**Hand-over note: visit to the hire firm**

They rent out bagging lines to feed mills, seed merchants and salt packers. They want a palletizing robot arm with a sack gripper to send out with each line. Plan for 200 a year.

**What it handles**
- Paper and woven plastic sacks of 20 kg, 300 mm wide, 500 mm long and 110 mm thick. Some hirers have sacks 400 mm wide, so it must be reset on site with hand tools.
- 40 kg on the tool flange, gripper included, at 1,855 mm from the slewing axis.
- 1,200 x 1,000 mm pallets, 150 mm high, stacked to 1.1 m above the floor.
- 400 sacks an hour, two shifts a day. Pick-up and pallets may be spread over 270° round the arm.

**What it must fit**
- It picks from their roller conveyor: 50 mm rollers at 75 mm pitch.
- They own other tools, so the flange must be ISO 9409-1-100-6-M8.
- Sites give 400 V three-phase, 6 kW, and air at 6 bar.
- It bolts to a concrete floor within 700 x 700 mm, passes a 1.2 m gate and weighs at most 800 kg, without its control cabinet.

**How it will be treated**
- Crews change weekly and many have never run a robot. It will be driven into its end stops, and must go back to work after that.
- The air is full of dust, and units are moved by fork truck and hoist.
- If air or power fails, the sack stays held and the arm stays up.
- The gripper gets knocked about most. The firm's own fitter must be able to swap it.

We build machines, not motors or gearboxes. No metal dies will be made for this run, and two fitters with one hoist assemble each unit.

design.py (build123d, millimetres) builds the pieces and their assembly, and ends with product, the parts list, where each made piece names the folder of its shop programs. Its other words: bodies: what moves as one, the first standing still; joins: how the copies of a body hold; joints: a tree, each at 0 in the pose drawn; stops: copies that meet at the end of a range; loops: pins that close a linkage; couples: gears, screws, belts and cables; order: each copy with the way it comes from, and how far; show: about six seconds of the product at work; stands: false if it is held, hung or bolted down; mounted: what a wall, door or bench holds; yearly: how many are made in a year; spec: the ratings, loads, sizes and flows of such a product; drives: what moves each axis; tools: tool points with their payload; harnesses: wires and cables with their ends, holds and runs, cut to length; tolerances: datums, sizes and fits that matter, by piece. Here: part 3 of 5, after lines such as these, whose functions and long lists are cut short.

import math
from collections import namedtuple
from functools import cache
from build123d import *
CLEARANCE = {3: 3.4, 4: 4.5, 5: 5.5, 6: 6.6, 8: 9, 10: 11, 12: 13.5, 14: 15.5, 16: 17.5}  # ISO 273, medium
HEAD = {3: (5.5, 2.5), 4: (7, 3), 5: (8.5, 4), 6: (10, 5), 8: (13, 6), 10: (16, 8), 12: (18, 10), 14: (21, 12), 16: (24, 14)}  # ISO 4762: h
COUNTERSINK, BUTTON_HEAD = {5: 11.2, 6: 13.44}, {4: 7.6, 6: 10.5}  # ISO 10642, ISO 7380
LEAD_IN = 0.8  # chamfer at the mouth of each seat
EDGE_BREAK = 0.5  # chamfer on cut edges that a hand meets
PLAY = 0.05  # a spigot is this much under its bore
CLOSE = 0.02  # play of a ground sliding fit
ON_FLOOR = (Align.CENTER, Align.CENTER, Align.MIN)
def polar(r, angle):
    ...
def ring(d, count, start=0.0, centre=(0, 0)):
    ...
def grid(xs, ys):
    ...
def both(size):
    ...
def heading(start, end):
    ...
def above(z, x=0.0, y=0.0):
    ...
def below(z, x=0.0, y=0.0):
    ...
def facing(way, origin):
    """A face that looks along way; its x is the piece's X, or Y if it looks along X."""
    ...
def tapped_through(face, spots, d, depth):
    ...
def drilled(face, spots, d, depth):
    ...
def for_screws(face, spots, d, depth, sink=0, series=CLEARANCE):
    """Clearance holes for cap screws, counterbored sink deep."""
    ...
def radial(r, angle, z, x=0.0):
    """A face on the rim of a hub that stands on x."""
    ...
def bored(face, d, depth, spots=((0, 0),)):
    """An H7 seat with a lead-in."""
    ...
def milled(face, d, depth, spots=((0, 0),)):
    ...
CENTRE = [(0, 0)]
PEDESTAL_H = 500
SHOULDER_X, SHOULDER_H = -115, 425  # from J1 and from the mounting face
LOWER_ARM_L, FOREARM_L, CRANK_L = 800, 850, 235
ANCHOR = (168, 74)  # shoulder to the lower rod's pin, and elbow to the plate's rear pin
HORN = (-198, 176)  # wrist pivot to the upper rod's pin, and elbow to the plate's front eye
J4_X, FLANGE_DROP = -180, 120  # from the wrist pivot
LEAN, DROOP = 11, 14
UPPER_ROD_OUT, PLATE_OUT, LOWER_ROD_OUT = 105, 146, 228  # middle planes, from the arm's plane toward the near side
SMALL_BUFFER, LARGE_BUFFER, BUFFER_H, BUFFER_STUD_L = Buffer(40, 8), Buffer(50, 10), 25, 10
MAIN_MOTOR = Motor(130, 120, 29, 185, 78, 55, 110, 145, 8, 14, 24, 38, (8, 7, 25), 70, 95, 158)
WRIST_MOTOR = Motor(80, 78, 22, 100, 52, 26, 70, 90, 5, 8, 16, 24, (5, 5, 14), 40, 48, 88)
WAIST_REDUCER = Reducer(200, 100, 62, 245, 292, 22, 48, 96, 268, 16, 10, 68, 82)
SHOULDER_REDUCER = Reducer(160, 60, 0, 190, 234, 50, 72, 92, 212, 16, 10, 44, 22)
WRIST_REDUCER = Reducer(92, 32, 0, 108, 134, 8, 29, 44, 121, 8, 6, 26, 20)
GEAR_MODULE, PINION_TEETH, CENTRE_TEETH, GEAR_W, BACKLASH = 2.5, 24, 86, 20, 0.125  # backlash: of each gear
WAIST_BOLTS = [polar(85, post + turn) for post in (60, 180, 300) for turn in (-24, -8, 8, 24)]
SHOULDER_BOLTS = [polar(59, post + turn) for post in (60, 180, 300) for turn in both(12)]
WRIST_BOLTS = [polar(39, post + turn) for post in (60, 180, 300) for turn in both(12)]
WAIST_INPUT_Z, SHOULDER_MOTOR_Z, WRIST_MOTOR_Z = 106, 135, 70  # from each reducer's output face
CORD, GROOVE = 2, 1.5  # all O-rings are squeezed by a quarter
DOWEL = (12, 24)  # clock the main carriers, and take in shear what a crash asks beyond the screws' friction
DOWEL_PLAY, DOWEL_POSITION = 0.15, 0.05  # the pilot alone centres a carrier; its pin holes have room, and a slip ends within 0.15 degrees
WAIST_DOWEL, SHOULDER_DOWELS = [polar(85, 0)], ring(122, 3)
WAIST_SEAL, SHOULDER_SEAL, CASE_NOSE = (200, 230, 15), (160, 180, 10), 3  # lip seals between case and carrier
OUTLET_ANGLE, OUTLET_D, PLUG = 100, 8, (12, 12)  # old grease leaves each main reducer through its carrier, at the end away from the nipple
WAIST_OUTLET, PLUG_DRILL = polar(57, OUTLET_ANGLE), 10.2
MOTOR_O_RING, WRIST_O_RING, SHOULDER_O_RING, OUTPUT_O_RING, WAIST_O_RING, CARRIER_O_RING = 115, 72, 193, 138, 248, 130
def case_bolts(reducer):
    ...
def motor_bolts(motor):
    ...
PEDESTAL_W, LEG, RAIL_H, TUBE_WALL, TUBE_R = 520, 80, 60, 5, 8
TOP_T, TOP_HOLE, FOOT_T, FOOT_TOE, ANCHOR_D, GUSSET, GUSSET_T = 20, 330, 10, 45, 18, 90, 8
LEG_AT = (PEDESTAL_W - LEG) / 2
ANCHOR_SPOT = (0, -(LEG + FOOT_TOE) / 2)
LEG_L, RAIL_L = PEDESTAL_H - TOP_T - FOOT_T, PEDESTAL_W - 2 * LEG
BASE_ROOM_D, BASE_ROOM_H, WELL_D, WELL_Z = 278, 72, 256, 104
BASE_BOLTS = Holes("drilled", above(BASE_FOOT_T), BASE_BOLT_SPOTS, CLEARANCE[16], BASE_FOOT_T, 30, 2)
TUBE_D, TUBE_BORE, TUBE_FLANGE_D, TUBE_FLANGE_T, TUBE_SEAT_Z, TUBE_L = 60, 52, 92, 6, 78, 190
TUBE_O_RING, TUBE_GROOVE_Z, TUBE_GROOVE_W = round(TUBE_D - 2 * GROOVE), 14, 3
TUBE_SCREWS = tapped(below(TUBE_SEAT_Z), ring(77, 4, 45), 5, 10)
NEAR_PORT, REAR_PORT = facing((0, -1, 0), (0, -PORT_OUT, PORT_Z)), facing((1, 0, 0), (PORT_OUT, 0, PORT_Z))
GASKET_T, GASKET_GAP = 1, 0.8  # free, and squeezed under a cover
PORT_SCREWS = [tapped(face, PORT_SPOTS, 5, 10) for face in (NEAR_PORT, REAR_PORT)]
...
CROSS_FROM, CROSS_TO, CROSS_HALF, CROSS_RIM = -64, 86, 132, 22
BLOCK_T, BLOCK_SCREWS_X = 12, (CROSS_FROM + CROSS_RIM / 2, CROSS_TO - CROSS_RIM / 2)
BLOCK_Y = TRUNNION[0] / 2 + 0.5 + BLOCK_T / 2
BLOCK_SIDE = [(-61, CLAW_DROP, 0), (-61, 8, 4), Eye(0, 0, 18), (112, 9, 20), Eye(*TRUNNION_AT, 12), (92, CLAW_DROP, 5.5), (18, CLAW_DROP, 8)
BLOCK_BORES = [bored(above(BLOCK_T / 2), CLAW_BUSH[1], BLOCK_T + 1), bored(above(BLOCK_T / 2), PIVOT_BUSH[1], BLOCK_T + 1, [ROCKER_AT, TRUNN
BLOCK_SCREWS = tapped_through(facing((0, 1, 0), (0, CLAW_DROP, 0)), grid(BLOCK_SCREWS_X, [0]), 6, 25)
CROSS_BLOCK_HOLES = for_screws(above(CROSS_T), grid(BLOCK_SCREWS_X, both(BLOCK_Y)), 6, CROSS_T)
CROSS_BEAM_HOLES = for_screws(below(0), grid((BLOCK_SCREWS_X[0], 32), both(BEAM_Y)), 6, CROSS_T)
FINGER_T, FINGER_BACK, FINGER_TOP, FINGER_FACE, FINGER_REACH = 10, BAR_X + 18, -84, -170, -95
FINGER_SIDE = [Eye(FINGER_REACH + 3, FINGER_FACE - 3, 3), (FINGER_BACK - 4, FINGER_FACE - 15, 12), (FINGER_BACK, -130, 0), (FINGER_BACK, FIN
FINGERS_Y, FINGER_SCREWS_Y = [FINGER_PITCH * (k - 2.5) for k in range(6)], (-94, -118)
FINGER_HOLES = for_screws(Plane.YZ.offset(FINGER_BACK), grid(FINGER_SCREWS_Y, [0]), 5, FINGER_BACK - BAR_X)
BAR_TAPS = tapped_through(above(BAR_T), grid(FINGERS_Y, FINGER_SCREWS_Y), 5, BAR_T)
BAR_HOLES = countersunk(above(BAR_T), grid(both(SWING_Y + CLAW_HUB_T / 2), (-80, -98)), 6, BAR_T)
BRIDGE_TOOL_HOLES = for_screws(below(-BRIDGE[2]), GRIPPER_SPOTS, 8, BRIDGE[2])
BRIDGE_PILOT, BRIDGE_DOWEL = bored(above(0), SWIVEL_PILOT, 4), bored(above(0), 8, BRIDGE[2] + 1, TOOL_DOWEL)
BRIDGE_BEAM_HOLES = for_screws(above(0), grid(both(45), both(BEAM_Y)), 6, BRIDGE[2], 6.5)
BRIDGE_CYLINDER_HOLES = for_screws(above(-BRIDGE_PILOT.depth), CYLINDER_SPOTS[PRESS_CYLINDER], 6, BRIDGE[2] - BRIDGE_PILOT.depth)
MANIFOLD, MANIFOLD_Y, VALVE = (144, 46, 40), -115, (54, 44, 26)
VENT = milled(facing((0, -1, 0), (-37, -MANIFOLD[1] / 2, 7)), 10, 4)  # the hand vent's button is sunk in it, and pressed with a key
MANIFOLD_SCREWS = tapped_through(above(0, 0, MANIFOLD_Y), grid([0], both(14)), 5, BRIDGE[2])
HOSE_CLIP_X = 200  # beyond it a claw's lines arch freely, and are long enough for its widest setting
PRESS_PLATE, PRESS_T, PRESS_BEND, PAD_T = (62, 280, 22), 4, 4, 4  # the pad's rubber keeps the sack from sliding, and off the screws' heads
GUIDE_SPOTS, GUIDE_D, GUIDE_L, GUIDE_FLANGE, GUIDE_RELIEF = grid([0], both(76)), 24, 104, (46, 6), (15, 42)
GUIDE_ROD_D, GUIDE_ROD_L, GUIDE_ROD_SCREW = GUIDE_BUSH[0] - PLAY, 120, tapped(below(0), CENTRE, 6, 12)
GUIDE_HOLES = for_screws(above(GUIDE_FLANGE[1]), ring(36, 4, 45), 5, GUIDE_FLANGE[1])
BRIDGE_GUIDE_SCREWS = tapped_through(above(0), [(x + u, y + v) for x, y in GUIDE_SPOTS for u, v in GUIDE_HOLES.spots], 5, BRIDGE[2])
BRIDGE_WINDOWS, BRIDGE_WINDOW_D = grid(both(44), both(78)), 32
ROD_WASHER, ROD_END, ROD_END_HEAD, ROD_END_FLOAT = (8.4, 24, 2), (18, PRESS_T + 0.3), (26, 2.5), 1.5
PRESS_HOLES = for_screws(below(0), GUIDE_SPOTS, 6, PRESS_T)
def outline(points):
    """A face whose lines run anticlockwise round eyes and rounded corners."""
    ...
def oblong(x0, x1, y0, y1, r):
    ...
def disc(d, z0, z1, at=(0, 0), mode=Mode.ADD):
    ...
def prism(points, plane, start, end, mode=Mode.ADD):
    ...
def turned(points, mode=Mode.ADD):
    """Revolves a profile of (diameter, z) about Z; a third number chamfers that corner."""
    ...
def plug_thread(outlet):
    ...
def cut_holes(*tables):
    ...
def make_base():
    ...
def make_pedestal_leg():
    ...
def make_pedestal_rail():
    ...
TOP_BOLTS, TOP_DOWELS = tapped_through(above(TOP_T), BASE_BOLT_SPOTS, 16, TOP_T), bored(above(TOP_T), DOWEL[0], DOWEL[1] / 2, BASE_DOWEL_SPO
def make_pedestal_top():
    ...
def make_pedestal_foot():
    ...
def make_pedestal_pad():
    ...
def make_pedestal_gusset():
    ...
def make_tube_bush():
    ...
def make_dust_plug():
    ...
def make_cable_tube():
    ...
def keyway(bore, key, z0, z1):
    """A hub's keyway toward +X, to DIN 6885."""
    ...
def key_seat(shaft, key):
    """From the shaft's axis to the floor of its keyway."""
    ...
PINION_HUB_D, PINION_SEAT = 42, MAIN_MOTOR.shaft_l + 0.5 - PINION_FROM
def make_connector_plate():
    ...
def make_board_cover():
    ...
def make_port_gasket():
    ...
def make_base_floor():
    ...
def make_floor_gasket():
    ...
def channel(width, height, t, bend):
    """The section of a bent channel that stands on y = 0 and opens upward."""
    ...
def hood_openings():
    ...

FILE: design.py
def make_fan_hood():
    """It lies on its roof, with the closed end toward +Y."""
    corner = HOOD_BEND + HOOD_T
    with BuildPart() as hood:
        prism(channel(HOOD_W, HOOD_H, HOOD_T, HOOD_BEND), Plane.XZ, corner + HOOD_GAP - HOOD_TO, -HOOD_FROM)
        end = [(0, 0, 0), (HOOD_TO, 0, corner), (HOOD_TO, HOOD_END_H, 0), (HOOD_TO - HOOD_T, HOOD_END_H, 0), (HOOD_TO - HOOD_T, HOOD_T, HOOD_BEND), (0, HOOD_T, 0)]
        prism(end, Plane.YZ, *both(HOOD_W / 2 - corner - HOOD_GAP))
        extrude(hood_openings(), amount=HOOD_T, mode=Mode.SUBTRACT)
    return hood.part


# ================================================================ gripper
def make_bridge_plate():
    with BuildPart() as bridge:
        with BuildSketch():
            RectangleRounded(*BRIDGE[:2], 6)
            for spots, d in ((BRIDGE_WINDOWS, BRIDGE_WINDOW_D), (GUIDE_SPOTS, GUIDE_RELIEF[0])):
                with Locations(*spots):
                    Circle(d / 2, mode=Mode.SUBTRACT)
        extrude(amount=-BRIDGE[2])
        cut_holes(BRIDGE_PILOT, BRIDGE_DOWEL, BRIDGE_TOOL_HOLES, BRIDGE_BEAM_HOLES, BRIDGE_CYLINDER_HOLES, BRIDGE_GUIDE_SCREWS, MANIFOLD_SCREWS)
    return bridge.part


def beam_section():
    """The profile's outline and its hollows."""
    quarter = lambda points, k: [tuple(round(v, 2) for v in Vector(*p).rotate(Axis.Z, 90 * k))[:2] for p in points]
    return [p for k in range(4) for p in quarter(BEAM_SLOT, k)], [quarter(ring(BEAM_BORE, 12), 0), *(quarter(BEAM_HOLLOW, k) for k in range(4))]


def make_gripper_beam():
    skin, hollows = beam_section()
    with BuildPart() as beam:
        with BuildSketch():
            Polygon(*skin, align=None)
            for hollow in hollows:
                Polygon(*hollow, align=None, mode=Mode.SUBTRACT)
        extrude(amount=BEAM_L / 2, both=True)
    return beam.part


def make_cross_plate():
    with BuildPart() as plate:
        with BuildSketch():
            add(outline(oblong(CROSS_FROM, CROSS_TO, *both(CROSS_HALF), 6)))
            add(outline(oblong(CROSS_FROM + CROSS_RIM, CROSS_TO - CROSS_RIM, *both(CROSS_HALF - CROSS_RIM), 8)), mode=Mode.SUBTRACT)
        extrude(amount=CROSS_T)
        cut_holes(CROSS_BLOCK_HOLES, CROSS_BEAM_HOLES)
    return plate.part


def profiled(side_view, thickness, *holes):
    with BuildPart() as piece:
        extrude(outline(side_view), amount=thickness / 2, both=True)
        cut_holes(*holes)
    return piece.part


def make_bearing_block():
    return profiled(BLOCK_SIDE, BLOCK_T, *BLOCK_BORES, BLOCK_SCREWS)


def clamp_hub(side_view, *holes):
    with BuildPart() as hub:
        add(profiled(side_view, CLAW_HUB_T, HUB_BORE, *holes))
        keyway(CLAW_SHAFT_D, CLAW_KEY, *both(CLAW_HUB_T))
        prism(oblong(-SWING_HUB_R - 1, 0, *both(SLIT / 2), 0), Plane.XY, *both(CLAW_HUB_T), Mode.SUBTRACT)
    return hub.part


def make_swing_arm():
    return clamp_hub(SWING_SIDE, SWING_SCREWS, *SWING_CLAMP)


def make_claw_lever():
    return clamp_hub(LEVER_SIDE, LEVER_BORE, *LEVER_CLAMP)


def make_toggle_link():
    return profiled(TOGGLE_SIDE, TOGGLE_T, TOGGLE_BORES)


def make_toggle_rocker():
    return profiled(ROCKER_PLAN, ROCKER_T, *ROCKER_BORES)


def key_place(shaft, key, z):
    return Plane((key_seat(shaft, key), 0, z), x_dir=(0, 0, 1), z_dir=(1, 0, 0)).location


CLAW_KEY_PLACES = [key_place(CLAW_SHAFT_D, key, z) for z, key in CLAW_KEYS]


def make_claw_shaft():
    with BuildPart() as shaft:
        turned([(0, -CLAW_SHAFT_HALF), (CLAW_JOURNAL_D, -CLAW_SHAFT_HALF, 0.8), (CLAW_JOURNAL_D, CLAW_SHAFT_HALF, 0.8), (0, CLAW_SHAFT_HALF)])
        cut_holes(*CLAW_SHAFT_SCREWS)
        for place, (_, key) in zip(CLAW_KEY_PLACES, CLAW_KEYS):
            with Locations(place):
                add(parallel_key(*key), mode=Mode.SUBTRACT)
    return shaft.part


def make_trunnion():
    with BuildPart() as trunnion:
        Box(*TRUNNION, align=ON_FLOOR)
        fillet(trunnion.edges().filter_by(Axis.Z), TRUNNION_CORNER)
        cut_holes(*TRUNNION_HOLES, *TRUNNION_PINS)
    return trunnion.part


BAR_OUTLINE = oblong(*both(FINGERS_Y[-1] + 8), BAR_TOP - BAR_H, BAR_TOP, 4)


def make_finger_bar():
    with BuildPart() as bar:
        extrude(outline(BAR_OUTLINE), amount=BAR_T)
        chamfer(bar.edges().filter_by(Plane.XY), EDGE_BREAK)
        cut_holes(BAR_TAPS, BAR_HOLES)
    return bar.part


def make_finger():
    return profiled(FINGER_SIDE, FINGER_T, FINGER_HOLES)


def make_press_plate():
    with BuildPart() as plate:
        prism(channel(PRESS_PLATE[0], PRESS_PLATE[2], PRESS_T, PRESS_BEND), Plane.XZ, -PRESS_PLATE[1] / 2, PRESS_PLATE[1] / 2)
        cut_holes(PRESS_HOLES, drilled(below(0), CENTRE, ROD_END[0] + ROD_END_FLOAT, PRESS_T))
    return plate.part


def make_press_pad():
    with BuildPart() as pad:
        with BuildSketch():
            RectangleRounded(PRESS_PLATE[0] - 2 * (PRESS_BEND + PRESS_T), PRESS_PLATE[1], 3)
            with Locations(*PRESS_HOLES.spots):
                Circle(7, mode=Mode.SUBTRACT)
            Circle(ROD_END_HEAD[0] / 2 + 2, mode=Mode.SUBTRACT)
        extrude(amount=PAD_T)
    return pad.part


def make_guide_housing():
    (flange, t), (relief, depth), seat = GUIDE_FLANGE, GUIDE_RELIEF, GUIDE_BUSH[1]
    with BuildPart() as housing:
        turned([(relief, 0, 0.5), (flange, 0, 0.5), (flange, t), (GUIDE_D, t, 1), (GUIDE_D, GUIDE_L, 1), (seat, GUIDE_L, 0.5), (seat, depth), (relief, depth)])
        cut_holes(GUIDE_HOLES)
    return housing.part


def make_guide_rod():
    with BuildPart() as rod:
        turned([(0, 0), (GUIDE_ROD_D, 0, 0.3), (GUIDE_ROD_D, GUIDE_ROD_L, 0.8), (0, GUIDE_ROD_L)])
        cut_holes(GUIDE_ROD_SCREW)
    return rod.part


def make_press_rod_end():
    (d, length), (head, t) = ROD_END, ROD_END_HEAD
    with BuildPart() as end:
        turned([(WASHER_SINK_D, -t), (head, -t, 0.5), (head, 0), (d, 0), (d, length, 0.3), (CLEARANCE[8], length), (CLEARANCE[8], (WASHER_SINK_D - CLEARANCE[8]) / 2 - t)])
    return end.part


# ================================================================ bought: fasteners, bearings and seals
def hexagon(flats, z0, z1, mode=Mode.ADD):
    prism([(*p, 0) for p in ring(flats / math.cos(math.radians(30)), 6)], Plane.XY, z0, z1, mode)


def revolved(*points):
    with BuildPart() as piece:
        turned(points)
    return piece.part


@cache
def cap_screw(d, length):
    head, key = HEAD[d]
    with BuildPart() as screw:
        turned([(0, -length), (d, -length, 0.1 * d), (d, 0), (head, 0), (head, d, 0.1 * d), (0, d)])
        hexagon(key, 0.45 * d, d, Mode.SUBTRACT)
    return screw.part


@cache
def make_washer_screw():
    with BuildPart() as screw:
        turned([(0, -20), (8, -20, 0.8), (8, -5), (17.9, -0.05), (0, -0.05)])
        hexagon(5, -3, 0, Mode.SUBTRACT)
    return screw.part


@cache
def sunk_screw(d, length):
    with BuildPart() as screw:
        turned([(0, -length), (d, -length, 0.1 * d), (d, (d - COUNTERSINK[d]) / 2), (COUNTERSINK[d], 0), (0, 0)])
        hexagon(d - 2, -0.4 * d, 0, Mode.SUBTRACT)
    return screw.part


@cache
def button_screw(d, length):
    head, height = BUTTON_HEAD[d], 0.55 * d
    with BuildPart() as screw:
        turned([(0, -length), (d, -length, 0.1 * d), (d, 0), (head, 0), (head, 0.1 * d), (0.84 * head, 0.35 * d), (head / 2, height), (0, height)])
        hexagon(0.75 * d - 0.5, 0.22 * d, height, Mode.SUBTRACT)
    return screw.part


@cache
def set_screw(d, length):
    with BuildPart() as screw:
        turned([(0, -length), (d, -length, 0.3 * d), (d, 0), (0, 0)])
        hexagon(d / 2, -0.6 * d, 0, Mode.SUBTRACT)
    return screw.part


@cache
def shoulder_screw(length):
    with BuildPart() as screw:
        turned([(0, -13), (8, -13, 0.8), (8, 0), (10, 0), (10, length), (16, length), (16, length + 7, 0.7), (0, length + 7)])
        hexagon(5, length + 3, length + 7, Mode.SUBTRACT)
    return screw.part


SEALING_RING, LOCK_WASHER = (6.2, 10, 1), (6.5, 10.8, 1.8)


@cache
def flat_ring(bore, d, t):
    return revolved((bore, 0), (d, 0), (d, t), (bore, t))


@cache
def dowel(d, length):
    return revolved((0, 0), (d, 0, 0.8), (d, length, 0.8), (0, length))


@cache
def wrapped_bush(shaft, seat, length):
    """It is sold oversize, and takes its size from the seat."""
    with BuildPart() as bush:
        Cylinder(seat / 2, length, align=ON_FLOOR)
        chamfer(bush.edges().filter_by(GeomType.CIRCLE), 0.6, 0.6 * math.tan(math.radians(20)), reference=bush.faces().filter_by(GeomType.CYLINDER)[0])
        Cylinder(shaft / 2, 3 * length, mode=Mode.SUBTRACT)
        chamfer(bush.edges().filter_by(GeomType.CIRCLE).filter_by(lambda e: abs(e.radius - shaft / 2) < 0.01), 0.1 * (seat - shaft))
        with Locations((0, -seat / 2, 0)):
            Box(0.1 + 0.008 * seat, seat, 3 * length, mode=Mode.SUBTRACT)  # the joint
    return bush.part


@cache
def parallel_key(width, height, length):
    with BuildPart() as key:
        with BuildSketch():
            SlotOverall(length, width)
        extrude(amount=height)
    return key.part


@cache
def slotted_nut(thread, d, t):
    with BuildPart() as nut:
        turned([(thread, 0), (d, 0), (d, t, 1), (thread, t)])
        with PolarLocations(d / 2, 4):
            Box(2.4, 4, 3 * t, mode=Mode.SUBTRACT)
    return nut.part


@cache
def make_tab_washer():
    """Its inner tab lies toward +X; one outer tab is bent up into a slot of the nut."""
    face, tips, t = TAB_WASHER
    with BuildPart() as washer:
        with BuildSketch():
            Circle(face / 2)
            with PolarLocations((face + tips) / 4 - 0.5, 13):
                Rectangle((tips - face) / 2 + 0.8, 3.8)
            Circle(NUT_THREAD / 2 + 0.05, mode=Mode.SUBTRACT)
            with Locations((NUT_THREAD / 2, 0)):
                Rectangle(4, TAB_SLOT[0] - 0.2)
        extrude(amount=t)
        prism(oblong(NUT_D / 2 - 1.1, NUT_D / 2 - 1.1 + t, -1.9, 1.9, 0), Plane.XY, t, t + 4)
    return washer.part


@cache
def make_circlip():
    with BuildPart() as clip:
        with BuildSketch():
            Circle(CIRCLIP[0] / 2)
            Circle(CIRCLIP[0] / 2 - 3.8, mode=Mode.SUBTRACT)
            with Locations((CIRCLIP[0] / 2, 0)):
                Rectangle(12, 8, mode=Mode.SUBTRACT)
        extrude(amount=CIRCLIP[1])
    return clip.part


@cache
def make_floor_anchor():
    with BuildPart() as anchor:
        turned([(0, -FOOT_T), (16, -FOOT_T), (16, 0), (30, 0), (30, 3), (16, 3), (16, 26, 1.5), (0, 26)])
        hexagon(24, 3, 17)
    return anchor.part


@cache
def standoff(d, length, stud, depth):
    with BuildPart() as post:
        hexagon(HEAD[d][0], 0, length)
        disc(d, -stud, 0)
        disc(d, length - depth, length, mode=Mode.SUBTRACT)
    return post.part

@cache
def make_beam_end_cap():
    with BuildPart() as cap:
        with BuildSketch():
            RectangleRounded(BEAM, BEAM, 3)
        extrude(amount=END_CAP_T)
        fillet(cap.faces().sort_by(Axis.Z)[-1].edges(), 1.5)
        turned([(0, -END_CAP_PEG[1]), (END_CAP_PEG[0], -END_CAP_PEG[1], LEAD_IN), (END_CAP_PEG[0], 0), (0, 0)])
    return cap.part


@cache
def make_slot_nut():
    with BuildPart() as nut:
        section = [(-4.3, -10.9), (4.3, -10.9), (6.7, -8.5), (6.7, -4.5), (3.9, -4.5), (3.9, -3.3), (-3.9, -3.3), (-3.9, -4.5), (-6.7, -4.5), (-6.7, -8.5)]
        prism([(*p, 0) for p in section], Plane.YZ, -11, 11)
        disc(6, -11, 0, mode=Mode.SUBTRACT)
    return nut.part


def make_eye_bolt():
    with BuildPart() as bolt:
        turned([(0, -27), (16, -27, 1.5), (16, 0), (35, 0), (35, 6), (20, 13), (0, 13)])
        with Locations(Pos(0, 0, 33) * Rot(90, 0, 0)):
            Torus(24.5, 7)
    return bolt.part


@cache
def make_grease_nipple():
    with BuildPart() as nipple:
        turned([(0, -5.5), (6, -5.5, 0.5), (6, 3), (4.5, 6), (6.5, 7.5), (6.5, 9), (4, 10.5), (0, 10.5)])
        hexagon(7, 0, 3)
    return nipple.part


@cache
def stop_buffer(buffer):
    return revolved((0, -BUFFER_STUD_L), (buffer.stud, -BUFFER_STUD_L, 0.8), (buffer.stud, 0), (buffer.d, 0), (buffer.d, BUFFER_H, 1.5), (0, BUFFER_H))


def clip_axis(d):
    """Where a P-clip holds its bundle, from the foot of its screw."""
    return (-d / 2 - 9, 0, d / 2 + 2.5)


@cache
def p_clip(d):
    with BuildPart() as clip:
        x, _, z = clip_axis(d)
        with BuildSketch(Plane.XZ):
            Polygon((x, 0), (7.5, 0), (7.5, 2), (x, 2), align=None)
            with Locations((x, z)):
                Circle(z - 0.1)
                Circle(d / 2, mode=Mode.SUBTRACT)
        extrude(amount=7.5, both=True)
        disc(6.4, 0, 2, mode=Mode.SUBTRACT)
    return clip.part


@cache
def o_ring(bore):
    with BuildPart() as seal:
        Torus((bore + CORD) / 2, CORD / 2)
    return seal.part


def o_ring_groove(bore, z, way):
    turned([(bore, z), (bore + 5.6, z), (bore + 5.6, z + GROOVE * way), (bore, z + GROOVE * way)], Mode.SUBTRACT)


@cache
def shaft_seal(d, outer, w):
    return revolved((d + 2, 0), (outer, 0, 0.4), (outer, w, 0.4), (outer - 3, w), (outer - 3, 2), (d + 4.5, 2), (d + 4.5, w - 0.5), (d + 2.5, w - 0.5), (d, 0.72 * w), (d + 2, 2))


@cache
def taper_cup(d, outer, t):
    """The cone's back lies on z = 0 and the cup's on z = t."""
    h = outer - d
    return revolved((outer - 0.14 * h, 0.23 * t), (outer, 0.23 * t), (outer, t, 1), (outer - 0.4 * h, t))


@cache
def taper_cone(d, outer, t):
    h = outer - d
    race = lambda z: outer - h * (0.14 + 0.26 * (z - 0.23) / 0.77) - 0.08
    return revolved((d, 0, 1), (d + 0.48 * h, 0), (d + 0.48 * h, 0.16 * t), (race(0.25), 0.25 * t), (race(0.92), 0.92 * t), (d + 0.25 * h, 0.86 * t), (d + 0.25 * h, t - 0.3), (d, t - 0.3))


@cache
def outer_ring(d, outer, w):
    h = outer - d
    return revolved((outer - 0.26 * h, 0), (outer, 0, 0.8), (outer, w, 0.8), (outer - 0.26 * h, w), (outer - 0.26 * h, 0.85 * w), (outer - 0.16 * h, 0.5 * w), (outer - 0.26 * h, 0.15 * w))


@cache
def inner_ring(d, outer, w):
    """With the room that its balls or rollers sweep."""
    h = outer - d
    rim, race = d + 0.27 * h, outer - 0.08
    return revolved((d, 0, 0.8), (rim, 0), (rim, 0.15 * w), (race - 0.26 * h, 0.15 * w), (race - 0.16 * h, 0.5 * w), (race - 0.26 * h, 0.85 * w), (rim, 0.85 * w), (rim, w), (d, w, 0.8))


# ================================================================ bought: cycloidal reducers, z from the output face
def levels(reducer):
    """The top of the output plate, the underside and top of the holding plate."""
    return [round(share * reducer.length) for share in (0.29, 0.6, 0.86)]


@cache
def reducer_case(reducer):
    low, high, top = levels(reducer)
    bore, body = reducer.output + 0.1, reducer.body - 2 * PLAY
    crown = {SHOULDER_REDUCER: [(CASE_SPIGOT - 2 * PLAY, reducer.flange_to), (CASE_SPIGOT - 2 * PLAY, top + 1, 0.8), (bore, top + 1)],
             WAIST_REDUCER: [(body, reducer.flange_to), (body, top - 9, 0.8), (bore, top - 9)],
             WRIST_REDUCER: [(body, reducer.flange_to), (body, top + 2, 0.5), (body - 3, top + 2), (body - 3, WRIST_MOTOR_Z), (WRIST_MOTOR.spigot, WRIST_MOTOR_Z, 0.5), (WRIST_MOTOR.spigot, 54), (bore, 54)]}[reducer]
    with BuildPart() as case:
        turned([(bore, CASE_NOSE), (body - 4, CASE_NOSE), (body - 4, reducer.flange_from - 4), (body, reducer.flange_from - 4, 0.8), (body, reducer.flange_from), (reducer.flange, reducer.flange_from), (reducer.flange, reducer.flange_to), *crown,
                (bore, high - 0.05), (bore - 4, high - 0.05), (bore - 4, low + 0.05), (bore, low + 0.05)])
        cut_holes(case_holes(reducer))
        if reducer == SHOULDER_REDUCER:
            o_ring_groove(SHOULDER_O_RING, reducer.flange_from, 1)
            o_ring_groove(SHOULDER_O_RING, reducer.flange_to, -1)
            cut_holes(bored(below(CASE_NOSE), *SHOULDER_SEAL[1:]))
        elif reducer == WAIST_REDUCER:
            o_ring_groove(WAIST_O_RING, reducer.flange_to, -1)
            cut_holes(bored(below(CASE_NOSE), *WAIST_SEAL[1:]))
        else:
            cut_holes(*WRIST_CASE_THREADS, *(milled(port.face.offset(1), 12, 1) for port in WRIST_CASE_THREADS[1:]))
    return case.part


def case_holes(reducer):
    return for_screws(below(reducer.flange_from), case_bolts(reducer), reducer.screw, reducer.flange_to - reducer.flange_from, 0 if reducer == SHOULDER_REDUCER else reducer.screw + 1)


def carrier_holes(reducer):
    top = levels(reducer)[2]
    return {SHOULDER_REDUCER: for_screws(above(top), SHOULDER_BOLTS, 14, top), WAIST_REDUCER: tapped_through(below(0), WAIST_BOLTS, 12, 24), WRIST_REDUCER: tapped_through(below(0), WRIST_BOLTS, 6, 12)}[reducer]


WRIST_CASE_THREADS = [tapped_through(above(WRIST_MOTOR_Z), motor_bolts(WRIST_MOTOR), 5, 11), *(tapped_through(facing((0, s, 0), (0, s * (WRIST_REDUCER.flange / 2 - 1), 19)), CENTRE, 6, 10) for s in both(1))]
WAIST_INPUT_THREADS = tapped_through(above(WAIST_INPUT_Z), GEAR_SPOTS, 6, 10)


@cache
def reducer_carrier(reducer):
    low, high, top = levels(reducer)
    with BuildPart() as carrier:
        turned([(reducer.bore, -5), (reducer.pilot - CLOSE, -5, 0.8), (reducer.pilot - CLOSE, 0), (reducer.output, 0), (reducer.output, low), (reducer.bore, low)])
        turned([(reducer.bore, high), (reducer.output, high), (reducer.output, top), (reducer.bore, top)])
        for angle in (60, 180, 300):
            prism(carrier_post(reducer, angle, 0), Plane.XY, low, high)
        cut_holes(carrier_holes(reducer), drilled(above(top), ring(2 * reducer.crank_r, 3), reducer.output / 8, top - low / 2))
        if reducer == WAIST_REDUCER:
            o_ring_groove(CARRIER_O_RING, 0, 1)
            cut_holes(bored(below(0), DOWEL[0] + DOWEL_PLAY, DOWEL[1] / 2 + 1, WAIST_DOWEL), drilled(above(low), [WAIST_OUTLET], OUTLET_D, low))
        elif reducer == SHOULDER_REDUCER:
            o_ring_groove(OUTPUT_O_RING, 0, 1)
            cut_holes(bored(below(0), DOWEL[0] + DOWEL_PLAY, DOWEL[1] / 2 + 1, SHOULDER_DOWELS), drilled(above(low), CENTRE, OUTLET_D, low + 5))
        if not reducer.bore:
            disc(reducer.sun + 4, high, top, mode=Mode.SUBTRACT)
    return carrier.part


def carrier_post(reducer, angle, gap):
    inner, outer = 0.3 * reducer.output - gap, 0.455 * reducer.output + gap
    return [(*polar(r, angle + turn), 2) for r, turn in ((inner, -22 - 2 * gap), (outer, -22 - gap), (outer, 0), (outer, 22 + gap), (inner, 22 + 2 * gap))]


@cache
def cycloid_disc(reducer):
    low, high, _ = levels(reducer)
    with BuildPart() as wheel:
        with BuildSketch():
            Circle(reducer.output / 2 - 2.5)
            Circle(max(reducer.bore / 2 + 2, reducer.output / 10), mode=Mode.SUBTRACT)
            with PolarLocations(reducer.crank_r, 3):
                Circle(reducer.output / 10, mode=Mode.SUBTRACT)
            add([outline(carrier_post(reducer, angle, 1)) for angle in (60, 180, 300)], mode=Mode.SUBTRACT)
        extrude(amount=(high - low) / 2 - 0.5)
    return wheel.part


@cache
def eccentric_shaft(reducer):
    """With its needle bearings and spur gear."""
    low, high, top = levels(reducer)
    journal, cam, gear = reducer.output / 8, reducer.output / 5, 2 * reducer.crank_r - reducer.sun - 0.4
    return revolved((0, low / 2), (journal, low / 2), (journal, low), (cam, low), (cam, high), (journal, high), (journal, top + 1), (gear, top + 1), (gear, reducer.length - 1), (0, reducer.length - 1))


@cache
def input_gear(reducer, motor, motor_z):
    low, bore = levels(reducer)[2] + 0.1, CLEARANCE[motor.screw]
    with BuildPart() as gear:
        turned([(bore, low), (reducer.sun, low), (reducer.sun, reducer.length), (1.75 * motor.shaft, reducer.length), (1.75 * motor.shaft, motor_z - PINION_FROM),
                (motor.shaft, motor_z - PINION_FROM, 0.5), (motor.shaft, motor_z - motor.shaft_l - 0.5), (bore, motor_z - motor.shaft_l - 0.5)])
        keyway(motor.shaft, motor.key, motor_z - motor.shaft_l, motor_z)
    return gear.part


def make_waist_input_gear():
    low = levels(WAIST_REDUCER)[2] + 0.1
    with BuildPart() as gear:
        turned([(64, low), (WAIST_REDUCER.sun, low), (WAIST_REDUCER.sun, WAIST_REDUCER.length), (GEAR_FLANGE_D, WAIST_REDUCER.length), (GEAR_FLANGE_D, WAIST_INPUT_Z),
                (GEAR_BORE - PLAY, WAIST_INPUT_Z), (GEAR_BORE - PLAY, WAIST_INPUT_Z + 5, 0.5), (64, WAIST_INPUT_Z + 5)])
        cut_holes(WAIST_INPUT_THREADS)
    return gear.part


# ================================================================ bought: servo motors, z from the flange toward the encoder, sockets toward -Y
Plug = namedtuple("Plug", "thread d rise tail")
M23_PLUG, M12_PLUG = Plug(23, 27, 30, 40), Plug(12, 15, 20, 28)
SOCKET_H = 9
FAN_THREADS = tapped_through(facing((0, 1, 0), (0, MAIN_MOTOR.body / 2, FAN_Z)), FAN_SPOTS, 4, 8)


def motor_sockets(motor):
    """The mouths of the power and the encoder socket, each with its plug; a plug's cable leaves along the plane's x."""
    if motor == MAIN_MOTOR:
        return [(Plane((x, -motor.body / 2 - SOCKET_H, motor.socket_z), x_dir=(0, 0, -1), z_dir=(0, -1, 0)), plug) for x, plug in ((-13, M23_PLUG), (17, M12_PLUG))]
    return [(Plane((0, -motor.body / 2 - SOCKET_H, motor.socket_z - z), x_dir=(-1, 0, 0), z_dir=(0, -1, 0)), M12_PLUG) for z in (22, 0)]


def octagon(size, corner, r):
    half, flat = size / 2, size / 2 - corner
    return [(x, y, r) for x, y in ((half, -flat), (half, flat), (flat, half), (-flat, half), (-half, flat), (-half, -flat), (-flat, -half), (flat, -half))]


def motor_rooms(motor):
    """The stator's diameter, where its room begins and ends, and where the brake's does."""
    start = motor.flange_t + 2
    end = start + round(1.2 * motor.stack)
    return round(0.86 * motor.body), start, end, end + 4, motor.length - 4


@cache
def motor_housing(motor):
    bore, start, end, brake, rear = motor_rooms(motor)
    with BuildPart() as housing:
        prism(octagon(motor.flange, motor.flange / 11, 3), Plane.XY, 0, motor.flange_t)
        prism(octagon(motor.body, motor.corner, 6), Plane.XY, motor.flange_t, motor.length)
        turned([(0, -5), (motor.spigot - PLAY, -5, 0.8), (motor.spigot - PLAY, 0), (0, 0)])
        for mouth, plug in motor_sockets(motor):
            with Locations(mouth.offset(-SOCKET_H)):
                Cylinder(plug.thread / 2, SOCKET_H, align=ON_FLOOR)
        journal = motor.shaft + 6.1
        turned([(0, -5), (journal, -5), (journal, start), (bore, start), (bore, end), (journal, end), (journal, brake), (bore, brake), (bore, rear), (journal, rear), (journal, motor.length), (0, motor.length)], Mode.SUBTRACT)
        cut_holes(motor_holes(motor))
        o_ring_groove(MOTOR_O_RING if motor == MAIN_MOTOR else WRIST_O_RING, 0, 1)
        if motor == MAIN_MOTOR:
            cut_holes(FAN_THREADS)
    return housing.part


def motor_holes(motor):
    return for_screws(above(motor.flange_t), motor_bolts(motor), motor.screw, motor.flange_t)


@cache
def motor_stator(motor):
    bore, start, end, _, _ = motor_rooms(motor)
    low, high, gap = (start + end - motor.stack) / 2, (start + end + motor.stack) / 2, motor.rotor + 1.2
    return revolved((gap, low), (gap + 4, low), (gap + 4, start + 1, 2), (bore - 6, start + 1, 2), (bore - 6, low), (bore, low), (bore, high), (bore - 6, high), (bore - 6, end - 1, 2), (gap + 4, end - 1, 2), (gap + 4, high), (gap, high))


@cache
def motor_rotor(motor):
    _, start, end, _, _ = motor_rooms(motor)
    low, high, journal, tail = (start + end - motor.stack) / 2, (start + end + motor.stack) / 2, motor.shaft + 6, motor.length + motor.cap_l / 3
    with BuildPart() as rotor:
        turned([(0, -motor.shaft_l), (motor.shaft, -motor.shaft_l, 0.8), (motor.shaft, -PINION_FROM), (journal, -PINION_FROM), (journal, start + 0.1), (journal + 6, start + 0.1), (journal + 6, low), (motor.rotor, low),
                (motor.rotor, high), (journal + 6, high), (journal + 6, end - 0.1), (journal, end - 0.1), (journal, motor.length - 1), (10, motor.length - 1), (10, tail), (0, tail)])
        with Locations(key_place(motor.shaft, motor.key, -(motor.shaft_l + PINION_FROM) / 2)):
            add(parallel_key(*motor.key))
        cut_holes(rotor_thread(motor))
    return rotor.part


def rotor_thread(motor):
    """The shaft's centre hole, DIN 332 D, by which its gear is drawn against the shoulder."""
    return tapped_through(below(-motor.shaft_l), CENTRE, motor.screw, {5: 12.5, 8: 19}[motor.screw])


@cache
def motor_brake(motor):
    bore, _, _, brake, rear = motor_rooms(motor)
    return revolved((motor.shaft + 7, brake), (bore, brake), (bore, rear - 8), (bore - 8, rear - 8), (bore - 8, rear - 2), (motor.shaft + 7, rear - 2))


@cache
def motor_encoder(motor):
    with BuildPart() as encoder:
        extrude(outline(octagon(motor.cap + 6, motor.cap / 5, 9)), amount=motor.cap_l, taper=4)
        fillet(encoder.faces().sort_by(Axis.Z)[-1].edges(), 4)
        disc(motor.body - 12, 0, 6)
        disc(10.2, 0, motor.cap_l / 2, mode=Mode.SUBTRACT)
    return encoder.part


@cache
def elbow_plug(plug):
    with BuildPart() as body:
        turned([(plug.thread, -7), (plug.d, -7), (plug.d, 8), (plug.d - 4, 8), (plug.d - 4, plug.rise + plug.d / 2 - 1, 3), (0, plug.rise + plug.d / 2 - 1), (0, 0), (plug.thread, 0)])
        with Locations(Pos(0, 0, plug.rise) * Rot(0, 90, 0)):
            Cylinder(plug.d / 2 - 3, plug.tail, align=ON_FLOOR)
    return body.part


@cache
def make_fan():
    with BuildPart() as fan:
        with BuildSketch():
            RectangleRounded(FAN, FAN, 4)
            Circle(28, mode=Mode.SUBTRACT)
            Circle(13)
            with PolarLocations(20, 7):
                Rectangle(20, 3, rotation=20)
            with Locations(*FAN_SPOTS):
                Circle(2.2, mode=Mode.SUBTRACT)
        extrude(amount=FAN_T)
    return fan.part


# ================================================================ bought: sockets, battery and pneumatics
SOCKET_BACK, SOCKET_FRONT, CABLE_PLUG_L = 14, 18, 50


def panel_socket(socket):
    return revolved((0, -SOCKET_BACK), (socket.thread, -SOCKET_BACK, 0.8), (socket.thread, 0), (socket.flange, 0), (socket.flange, 4, 0.5), (socket.thread, 4), (socket.thread, SOCKET_FRONT), (0, SOCKET_FRONT))


def make_fan_socket():
    d = FAN_SOCKET[0]
    return revolved((0, -FAN_SOCKET_BACK), (d, -FAN_SOCKET_BACK, 0.5), (d, 0), (13, 0), (13, 3, 0.5), (8, 3), (8, FAN_SOCKET_FRONT), (0, FAN_SOCKET_FRONT))


def cable_plug(socket):
    d = socket.thread + 6
    return revolved((socket.thread, -11), (d, -11, 0.5), (d, 12, 0.5), (d - 6, 12), (d - 8, CABLE_PLUG_L - 14), (d / 2, CABLE_PLUG_L), (0, CABLE_PLUG_L), (0, 0), (socket.thread, 0))


def make_battery_box():
    with BuildPart() as box:
        with Locations((0, SOCKET_Y)):
            Box(*BATTERY_BOX, align=ON_FLOOR)
        fillet(box.edges().filter_by_position(Axis.Z, 1, BATTERY_BOX[2]), 3)
        with Locations((0, SOCKET_Y)):
            Box(16, 58, BATTERY_EAR_T, align=ON_FLOOR)
        disc(9.6, -PLATE_T - 2, 0, BATTERY_LEAD)
        cut_holes(for_screws(above(BATTERY_EAR_T), BATTERY_SCREWS.spots, 4, BATTERY_EAR_T))
    return box.part


SWIVEL_D, SWIVEL_IN_Z, SWIVEL_OUT_Z = 148, -20, -68
SWIVEL_STATOR_Z, SWIVEL_SOCKET_AT, SWIVEL_SOCKET_H = -58, 95, 6
SWIVEL_BOLTS, SWIVEL_THREADS = for_screws(below(-SWIVEL_H), TOOL_SPOTS, 8, SWIVEL_H, 10), tapped_through(below(-SWIVEL_H), GRIPPER_SPOTS, 8, 18)


def make_swivel_rotor():
    pilot, end = SWIVEL_PILOT - PLAY, 0.5 - SWIVEL_H - BRIDGE_PILOT.depth
    with BuildPart() as rotor:
        turned([(50, 5), (TOOL_RECESS - PLAY, 5, 0.5), (TOOL_RECESS - PLAY, 0), (TOOL_D, 0), (TOOL_D, -1.9), (118, -1.9), (118, SWIVEL_STATOR_Z - 0.1), (TOOL_D, SWIVEL_STATOR_Z - 0.1), (TOOL_D, -SWIVEL_H),
                (pilot, -SWIVEL_H), (pilot, end, 0.5), (72, end), (72, -6), (50, -6)])
        cut_holes(SWIVEL_BOLTS, SWIVEL_THREADS)
        with BuildSketch(above(0), above(12 - SWIVEL_H)):
            with Locations(*TOOL_DOWEL):
                SlotOverall(9, 8.05, rotation=90)
        extrude(amount=-12, mode=Mode.SUBTRACT)
    return rotor.part


def make_swivel_stator():
    with BuildPart() as stator:
        turned([(118.1, -2), (SWIVEL_D, -2, 3), (SWIVEL_D, SWIVEL_STATOR_Z, 1), (118.1, SWIVEL_STATOR_Z)])
        prism(oblong(62, TORQUE_PIN_R + 10, -16, 16, 4), Plane.XY, *TORQUE_LUG)
        prism(oblong(TORQUE_PIN_R - 9, TORQUE_PIN_R + 20, *both(TORQUE_SLOT / 2), 4), Plane.XY, *TORQUE_LUG, Mode.SUBTRACT)
        with Locations(radial(SWIVEL_D / 2 - 2, SWIVEL_SOCKET_AT, SWIVEL_IN_Z)):
            Cylinder(8, SWIVEL_SOCKET_H + 2, align=ON_FLOOR)
    return stator.part


PORT_IN, PORT_RISE, FITTING_D, END_CAP, SEAM = 8.2, 13, 14, 16, 0.6
PRESS_ROD_THREAD = tapped_through(above(PRESS_CYLINDER.length + PRESS_CYLINDER.rod_out), CENTRE, 8, 14)
SENSOR_SLOT, SENSOR_L, SENSOR_THREAD = 4.5, 36, tapped_through(facing((1, 0, 0), (5, 0, 8)), CENTRE, 3, 5)


def cylinder_threads(cylinder):
    return [tapped_through(face, CYLINDER_SPOTS[cylinder], 6, 12) for face in (below(0), above(cylinder.length))]


def cylinder_ports(cylinder):
    return PORT_IN, cylinder.length - PORT_IN


def sensor_section(height):
    """A cylinder's T-slot, from its floor."""
    return outline([(x, y, 0) for x, y in ((0, -3.2), (3.2, -3.2), (3.2, -2.5), (height, -2.5), (height, 2.5), (3.2, 2.5), (3.2, 3.2), (0, 3.2))])


@cache
def cylinder_body(cylinder):
    """The rear face lies on z = 0; the ports, toward +Y, carry throttle elbows."""
    with BuildPart() as body:
        with BuildSketch():
            RectangleRounded(cylinder.size, cylinder.size, 6)
            with PolarLocations(cylinder.size / 2 - SENSOR_SLOT, 2):
                add(sensor_section(6), mode=Mode.SUBTRACT)
        extrude(amount=cylinder.length)
        with BuildSketch(above(END_CAP), above(cylinder.length - END_CAP - SEAM)):
            Rectangle(cylinder.size + 2, cylinder.size + 2)
            RectangleRounded(cylinder.size - 2 * SEAM, cylinder.size - 2 * SEAM, 6, mode=Mode.SUBTRACT)
        extrude(amount=SEAM, mode=Mode.SUBTRACT)
        turned([(0, 14), (cylinder.bore, 14), (cylinder.bore, 26 + cylinder.stroke), (12.1, 26 + cylinder.stroke), (12.1, cylinder.length), (0, cylinder.length)], Mode.SUBTRACT)
        with Locations(*[Pos(0, cylinder.size / 2, z) * Rot(-90, 0, 0) for z in cylinder_ports(cylinder)]):
            Cylinder(FITTING_D / 2, 20, align=ON_FLOOR)
        cut_holes(*cylinder_threads(cylinder))
    return body.part


@cache
def cylinder_rod(cylinder):
    shoulder, piston = cylinder.length + cylinder.rod_out, cylinder.bore - 0.1
    with BuildPart() as rod:
        turned([(0, 14), (piston, 14), (piston, 26), (12, 26), (12, shoulder), (0, shoulder)])
        with Locations(*[(x, 0, shoulder - 3) for x in both(6)]):
            Box(2, 12, 6, mode=Mode.SUBTRACT)
        if cylinder == PRESS_CYLINDER:
            cut_holes(PRESS_ROD_THREAD)
        else:
            disc(10, shoulder, shoulder + 19)
    return rod.part


@cache
def thin_nut(thread, flats, t):
    with BuildPart() as nut:
        hexagon(flats, 0, t)
        disc(thread, 0, t, mode=Mode.SUBTRACT)
    return nut.part


@cache
def make_rod_clevis():
    with BuildPart() as clevis:
        disc(18, 0, 15)
        prism(oblong(-10, 10, -10, 10, 1), Plane.XY, 15, CLEVIS_L + 12)
        prism(oblong(-5, 5, -11, 11, 0), Plane.XY, 20, CLEVIS_L + 12, Mode.SUBTRACT)
        cut_holes(drilled(Plane.YZ.offset(10), [(0, CLEVIS_L)], 10, 20), drilled(below(0), CENTRE, 10, 20))
    return clevis.part


@cache
def clevis_pin(grip):
    half, d = grip / 2 + 0.1, TOGGLE_PIN - PLAY
    return revolved((0, -half - 2), (14, -half - 2), (14, -half), (d, -half), (d, half), (8, half), (8, half + 1.05), (d, half + 1.05), (d, half + 3.8, 0.8), (0, half + 3.8))


@cache
def make_clevis_clip():
    with BuildPart() as clip:
        with BuildSketch():
            Circle(8)
            Circle(4, mode=Mode.SUBTRACT)
            Polygon((0, -2.8), (9, -4.8), (9, 4.8), (0, 2.8), align=None, mode=Mode.SUBTRACT)
        extrude(amount=1)
    return clip.part


@cache
def make_claw_switch():
    with BuildPart() as switch:
        extrude(sensor_section(5), amount=SENSOR_L)
        cut_holes(SENSOR_THREAD)
    return switch.part


def make_valve_manifold():
    with BuildPart() as manifold:
        Box(*MANIFOLD, align=ON_FLOOR)
        fillet(manifold.edges().filter_by(Axis.Z), 2)
        with Locations((0, 0, MANIFOLD[2] - VALVE[2])):
            Box(2 * VALVE[0] + 14, MANIFOLD[1], VALVE[2], align=ON_FLOOR, mode=Mode.SUBTRACT)
        cut_holes(for_screws(above(MANIFOLD[2] - VALVE[2]), MANIFOLD_SCREWS.spots, 5, MANIFOLD[2] - VALVE[2]), VENT)
        with Locations(VENT.face.offset(-VENT.depth)):
            Cylinder(4, VENT.depth - 1, align=ON_FLOOR)
    return manifold.part


@cache
def make_solenoid_valve():
    with BuildPart() as valve:
        Box(*VALVE, align=ON_FLOOR)
        fillet(valve.edges().filter_by(Axis.X).group_by(Axis.Z)[-1], 4)
    return valve.part


# ================================================================ places
def side(point, angle=0.0, out=0.0):
    """A link's frame at a point of the arm's plane: X at that angle above +x, Z toward the near side."""
    return Pos(point.X, -out, point.Z) * Rot(90, 0, 0) * Rot(0, 0, angle)


def in_plane(xy):
    return Vector(xy[0], 0, xy[1])


def up(z):
    return Pos(0, 0, z)


def seats(place, holes, over=0.0):
    """Where the screws of a hole table bear: in its counterbores, or on something that lies over its face."""
    return [place * holes.face.location * Pos(*spot, over - holes.sink) for spot in holes.spots]


FLIP, IN_GROOVE = Rot(180, 0, 0), up(GROOVE - CORD / 2)
SHOULDER = Vector(SHOULDER_X, 0, PEDESTAL_H + SHOULDER_H)
ELBOW = SHOULDER + in_plane(polar(LOWER_ARM_L, 90 - LEAN))
WRIST = ELBOW - in_plane(polar(FOREARM_L, DROOP))
CRANK_PIN, TAIL_PIN = (point + in_plane(polar(CRANK_L, DROOP)) for point in (SHOULDER, ELBOW))
TOOL = WRIST + in_plane((J4_X, -FLANGE_DROP))

AT_BASE, AT_TURRET, AT_WAIST = up(PEDESTAL_H), up(PEDESTAL_H + TURRET_Z), up(PEDESTAL_H + WELL_Z)
AT_ARM, AT_CRANK, AT_LINK, AT_FOREARM = side(SHOULDER, 90 - LEAN), side(SHOULDER, DROOP), side(CRANK_PIN, 90 - LEAN), side(ELBOW, DROOP)
AT_ELBOW, AT_PLATE, AT_WRIST = side(ELBOW, 90 - LEAN), side(ELBOW, 0, PLATE_OUT), side(WRIST)
AT_LOWER_ROD, AT_UPPER_ROD = side(SHOULDER + in_plane(ANCHOR), 90 - LEAN, LOWER_ROD_OUT), side(WRIST + in_plane(HORN), DROOP, UPPER_ROD_OUT)
AT_WEIGHT = AT_CRANK * Rot(0, 0, WEIGHT_TURN) * Pos(WEIGHT_R, 0)
AT_EYES = [AT_LOWER_ROD, AT_LOWER_ROD * Pos(LOWER_ARM_L, 0), AT_PLATE * Pos(*HORN), AT_UPPER_ROD]
AT_PINS = [eye * up(-EYE_HALF - PIN_GAP) for eye in AT_EYES]
AT_PIN_BACKS = [pin * up(-PIN_SEAT) * FLIP for pin in AT_PINS]
AT_LINK_EYES = [place * Pos(CRANK_L, 0) for place in (AT_CRANK, AT_FOREARM)]
AT_REDUCERS = [side(SHOULDER, 0, REDUCER_OUT), side(SHOULDER, 0, -REDUCER_OUT) * Rot(0, 180, 0)]  # J2 near, J3 far
AT_CARRIERS = [AT_ARM * up(REDUCER_OUT), AT_CRANK * up(-REDUCER_OUT) * FLIP]
AT_FLANGES = [place * up(SHOULDER_REDUCER.flange_to) for place in AT_REDUCERS]
MESH = math.degrees(math.atan2(J1_MOTOR_AT[1], J1_MOTOR_AT[0]))
AT_GEAR = AT_TURRET * up(GEAR_Z) * Rot(0, 0, MESH)
AT_MOTORS = [AT_TURRET * J1_MOTOR_FACE.location * Rot(0, 0, 90), *(place * up(SHOULDER_MOTOR_Z) for place in AT_REDUCERS)]
AT_ROTORS = [AT_TURRET * J1_MOTOR_FACE.location * Rot(0, 0, MESH + 180 / PINION_TEETH), *AT_MOTORS[1:]]
AT_PINION = AT_ROTORS[0] * up(-PINION_FROM) * FLIP
AT_FANS = [place * FAN_THREADS.face.location * up(FAN_POST) for place in AT_MOTORS[1:]]
AT_HOODS = [place * up(FAN_T + HOOD_T) * FLIP for place in AT_FANS]
AT_FAN_SOCKETS = [place * Pos(*FAN_SOCKET_AT) * FLIP for place in AT_HOODS]
AT_GROMMETS = [AT_TURRET * side(in_plane(CABLE_HOLE), 0, s * (TURRET_HALF - GROMMET_T) - GROMMET_T / 2) for s in (1, -1)]
AT_TOOL = Pos(TOOL)
AT_J4 = AT_TOOL * up(TOOL_T)
AT_J4_MOTOR = AT_J4 * up(WRIST_MOTOR_Z) * Rot(0, 0, 180)
AT_POWER_PLUGS = [place * motor_sockets(MAIN_MOTOR)[0][0].location for place in AT_MOTORS]
AT_SMALL_PLUGS = [*(place * motor_sockets(MAIN_MOTOR)[1][0].location for place in AT_MOTORS), *(AT_J4_MOTOR * mouth.location for mouth, _ in motor_sockets(WRIST_MOTOR)[::-1])]
AT_CONNECTORS, AT_COVER, AT_FLOOR = (AT_BASE * face.location * up(GASKET_GAP) for face in (NEAR_PORT, REAR_PORT, FLOOR_SCREWS.face))
AT_SOCKETS = [AT_CONNECTORS * Pos(socket.x, SOCKET_Y, PLATE_T) for socket in (POWER_SOCKET, SIGNAL_SOCKET, AIR_SOCKET)]
AT_BOARD = AT_COVER * Pos(BOARD_X, SOCKET_Y, -BOARD_POST) * FLIP
AT_EARTH = AT_BASE * EARTH_HOLE.face.location
AT_TUBE = AT_BASE * up(TUBE_SEAT_Z - TUBE_FLANGE_T)
AT_SMALL_BUFFERS = [*(seats(AT_BASE, holes)[0] for holes in BASE_BUFFERS), *seats(AT_TURRET, FORWARD_BUFFERS), *seats(AT_CRANK, OPEN_BUFFER)]
AT_LARGE_BUFFERS = [*(seats(AT_TURRET, holes)[0] for holes in (DOWN_BUFFER, UP_BUFFER, BACK_BUFFER)), *seats(AT_ARM, SHUT_BUFFER)]
AT_OUTLETS = [seats(place, plug_thread(outlet), -3)[0] for place, outlet in ((AT_BASE, BASE_OUTLET), (AT_ARM, ARM_OUTLET), (AT_CRANK, CRANK_OUTLET))]
AT_PIVOT_GREASE = [*(seats(AT_FOREARM, port)[0] for port in HUB_GREASE), *seats(AT_PLATE, PLATE_GREASE)]
AT_COLLARS = [AT_ELBOW * up(ELBOW_NUT_OUT), AT_WRIST * up(-WRIST_NUT_OUT) * FLIP]
AT_FEET = [Pos(x, y) * Rot(0, 0, 180 * (y > 0)) for x, y in grid(both(LEG_AT), both(LEG_AT))]
AT_STOP_PIN = AT_TURRET * Pos(-STOP_R, 0, STOP_PIN_Z - STOP_PIN_L)
AT_TRUNK_CLIPS = [*seats(AT_BASE, BASE_CLIP), *seats(AT_TURRET, TRUNK_CLIP)]

AT_CLIPS = [seats(place, clip)[0] for place, clips in ((AT_TURRET, (WALL_CLIP, CHEEK_CLIP)), (AT_ARM, ARM_CLIPS), (AT_FOREARM, FOREARM_CLIPS), (AT_WRIST, [WRIST_CLIP]), (AT_TURRET, [FLOOR_CLIP])) for clip in clips]
AT_GREASE = [[seats(AT_TURRET, port)[0] for port in WAIST_GREASE], *(seats(place, MOTOR_FLANGE_GREASE[1])[::-1] for place in AT_FLANGES), [seats(AT_J4, port)[0] for port in WRIST_CASE_THREADS[1:]]]

AT_BRIDGE = AT_TOOL * up(BRIDGE_Z)
AT_MANIFOLD = AT_BRIDGE * Pos(0, MANIFOLD_Y)
AT_HALVES = [AT_TOOL * Rot(0, 0, angle) for angle in (0, 180)]  # the gripper's right and left half
AT_SHAFTS = [half * side(Vector(CLAW_X, 0, CLAW_Z)) for half in AT_HALVES]
AT_CLAWS = [place * Rot(0, 0, CLAW_SWING) for place in AT_SHAFTS]
AT_CROSSES = [half * Pos(CLAW_X, 0, CROSS_Z) for half in AT_HALVES]
AT_BLOCKS = [place * up(y) for place in AT_SHAFTS for y in both(BLOCK_Y)]
AT_LEVERS, AT_SWING_ARMS = ([claw * up(y) for claw in AT_CLAWS for y in both(inner + CLAW_HUB_T / 2)] for inner in (CLEVIS_GAP / 2, SWING_Y))
AT_ROCKERS = [place * Pos(*ROCKER_AT) * Rot(0, 0, heading(ROCKER_AT, KNEE_OPEN)) * Rot(90, 0, 0) for place in AT_SHAFTS]
AT_TOGGLES = [place * Pos(KNEE_OPEN) * Rot(0, 0, heading(KNEE_OPEN, LEVER_OPEN)) for place in AT_SHAFTS]
AT_TRUNNIONS = [place * Pos(*TRUNNION_AT) * Rot(0, 0, heading(KNEE_OPEN, TRUNNION_AT)) * Rot(0, -90, 0) * up(-TRUNNION[2] / 2) for place in AT_SHAFTS]
AT_CYLINDERS = [place * up(-CLAW_CYLINDER.length) for place in AT_TRUNNIONS]
AT_CLEVISES = [place * up(CLAW_CYLINDER.rod_out + CLAW_CYLINDER.stroke + ROD_NUT_T) for place in AT_TRUNNIONS]
AT_KNEE_PINS, AT_LEVER_PINS, AT_ROCKER_PINS = ([place * Pos(Vector(spot)) * Rot(0, 0, -90) for place in AT_SHAFTS] for spot in (KNEE_OPEN, LEVER_OPEN, ROCKER_AT))
BLOCK_SPAN = 2 * BLOCK_Y + BLOCK_T
AT_SWITCHES = [place * Rot(0, 0, angle) * Pos(CLAW_CYLINDER.size / 2 - SENSOR_SLOT, 0, 20) for place, angle in zip(AT_CYLINDERS, (0, 180))]
AT_SHAFT_ENDS = [claw * turn * up(CLAW_SHAFT_HALF) for claw in AT_CLAWS for turn in (FLIP, Pos())]
AT_WASHERS = [*(pin * up(PIN_COLLAR + ROD_BEARING[2]) for pin in AT_PINS), *(eye * up(TAIL_HALF - WASHER_T) for eye in AT_LINK_EYES), AT_PINION * up(PINION_SEAT), *AT_SHAFT_ENDS, *AT_PIN_BACKS]
AT_BARS = [claw * Plane((BAR_X, 0, 0), x_dir=(0, 0, 1), z_dir=(-1, 0, 0)).location for claw in AT_CLAWS]
AT_FINGERS = [claw * up(y) for claw in AT_CLAWS for y in FINGERS_Y]
AT_PRESS = AT_BRIDGE * up(-BRIDGE[2]) * Rot(0, 0, 90) * FLIP
AT_ROD_WASHER = AT_BRIDGE * up(-BRIDGE[2] - PRESS_CYLINDER.length - PRESS_CYLINDER.rod_out - ROD_WASHER[2])
AT_PRESS_PLATE, AT_ROD_END = AT_ROD_WASHER * up(-PRESS_T), AT_ROD_WASHER * up(-ROD_END[1])
AT_GUIDES = [AT_BRIDGE * Pos(*spot, -BRIDGE[2]) * FLIP for spot in GUIDE_SPOTS]
AT_HOSE_NUTS = [AT_BRIDGE * Pos(x, -BEAM_Y, -BRIDGE[2]) for x in (HOSE_CLIP_X, -HOSE_CLIP_X)]
AT_SMALL_CLIPS = [*(place * Rot(0, 0, -90) for place in AT_HOSE_NUTS), *seats(AT_TURRET, EDGE_CLIP)]


def pair(place, half):
    """Two parts that look into a hub from this far to either side."""
    return [place * up(-half), place * up(half) * FLIP]


def lip_out(face, seal):
    """A seal that lies 1 under a hub's face and looks out of it."""
    return face * up(seal[2] + 1) * FLIP


AT_ELBOW_BEARINGS, AT_WRIST_BEARINGS = pair(AT_ELBOW, HUB_HALF - SEAL_ROOM), pair(AT_WRIST, TIP_HALF - SEAL_ROOM)
AT_PLATE_BEARINGS = [AT_PLATE * up(PLATE_HUB_BACK + SEAL_ROOM), AT_PLATE * up(PLATE_BEARING[2]) * FLIP]


def disc_places(place, reducer):
    low, high, _ = levels(reducer)
    return [place * up(z) for z in (low, (low + high) / 2 + 0.5)]


def shaft_places(place, reducer):
    return [place * Pos(*spot) for spot in ring(2 * reducer.crank_r, 3)]


def put(piece, places):
    return [place * piece for place in places]


if __name__ == "__main__":
    corners = grid(both(LEG_AT), both(LEG_AT))
    assembly = Compound(children=[
        up(PEDESTAL_H - TOP_T) * make_pedestal_top(),  # Pedestal top-1
        *put(make_pedestal_leg(), [Pos(x, y, FOOT_T) for x, y in corners]),  # Pedestal leg
        *put(make_pedestal_foot(), AT_FEET),  # Pedestal foot
        *put(make_floor_anchor(), [foot * Pos(*ANCHOR_SPOT, FOOT_T) for foot in AT_FEET]),  # Floor anchor
        *put(make_pedestal_pad(), [Rot(0, 0, 90 * k - 90) * Pos(0, LEG_AT) for k in range(4)]),  # Pedestal pad
        *put(make_pedestal_rail(), [Rot(0, 0, 90 * k) * Pos(LEG_AT, RAIL_L / 2, z) * Rot(90, 0, 0) for z in (PEDESTAL_H - TOP_T - RAIL_H / 2, 2 * FOOT_T + RAIL_H / 2) for k in range(4)]),  # Pedestal rail
        *put(make_pedestal_gusset(), [Plane((x, y, PEDESTAL_H - TOP_T - RAIL_H), x_dir=(0, -y, 0), z_dir=(y, 0, 0)).location * up(-GUSSET_T / 2) for x, y in grid(both(LEG_AT + 20), both(RAIL_L / 2))]),  # Pedestal gusset

        AT_BASE * make_base(),  # Base-1
        *put(cap_screw(16, 45), seats(AT_BASE, BASE_BOLTS)),  # Base screw
        *put(dowel(*DOWEL), [p for place, holes in ((up(PEDESTAL_H - TOP_T), TOP_DOWELS), (AT_BASE, BASE_CARRIER_DOWEL), (AT_ARM, ARM_DOWELS), (AT_CRANK, CRANK_DOWELS)) for p in seats(place, holes, -holes.depth)]),  # Dowel
        *put(set_screw(*PLUG), AT_OUTLETS),  # Grease outlet screw
        AT_FLOOR * up(-GASKET_GAP) * make_floor_gasket(),  # Floor gasket-1
        AT_FLOOR * make_base_floor(),  # Base floor-1
        *put(button_screw(4, 10), seats(AT_FLOOR, FLOOR_HOLES)),  # Floor screw
        AT_TUBE * make_cable_tube(),  # Cable tube-1
        *put(make_tube_bush(), [AT_TUBE, AT_TUBE * up(TUBE_L) * FLIP]),  # Tube bush
        AT_TUBE * up((TUBE_L - DUST_PLUG[2]) / 2) * make_dust_plug(),  # Dust plug-1
        AT_TUBE * up(TUBE_GROOVE_Z + TUBE_GROOVE_W / 2) * o_ring(TUBE_O_RING),  # Tube O-ring-1
        *put(cap_screw(5, 14), seats(AT_BASE, TUBE_SCREWS, TUBE_FLANGE_T)),  # Tube screw
        AT_EARTH * up(EARTH_LUG_T) * flat_ring(*LOCK_WASHER),  # Lock washer-1
        AT_EARTH * up(EARTH_LUG_T + LOCK_WASHER[2]) * cap_screw(6, 12),  # Earth screw-1
        *put(make_port_gasket(), [place * up(-GASKET_GAP) for place in (AT_CONNECTORS, AT_COVER)]),  # Port gasket
        AT_CONNECTORS * make_connector_plate(),  # Connector plate-1
        AT_COVER * make_board_cover(),  # Board cover-1
        *put(cap_screw(5, 12), [p for holes in PORT_SCREWS for p in seats(AT_BASE, holes, PLATE_T + GASKET_GAP)]),  # Cover screw
        AT_SOCKETS[0] * panel_socket(POWER_SOCKET),  # Power socket-1
        AT_SOCKETS[1] * panel_socket(SIGNAL_SOCKET),  # Signal socket-1
        AT_SOCKETS[2] * panel_socket(AIR_SOCKET),  # Air inlet-1
        AT_SOCKETS[0] * up(-PLATE_T) * FLIP * slotted_nut(*POWER_SOCKET[1:], 5),  # Power socket nut-1
        AT_SOCKETS[1] * up(-PLATE_T) * FLIP * slotted_nut(*SIGNAL_SOCKET[1:], 5),  # Signal socket nut-1
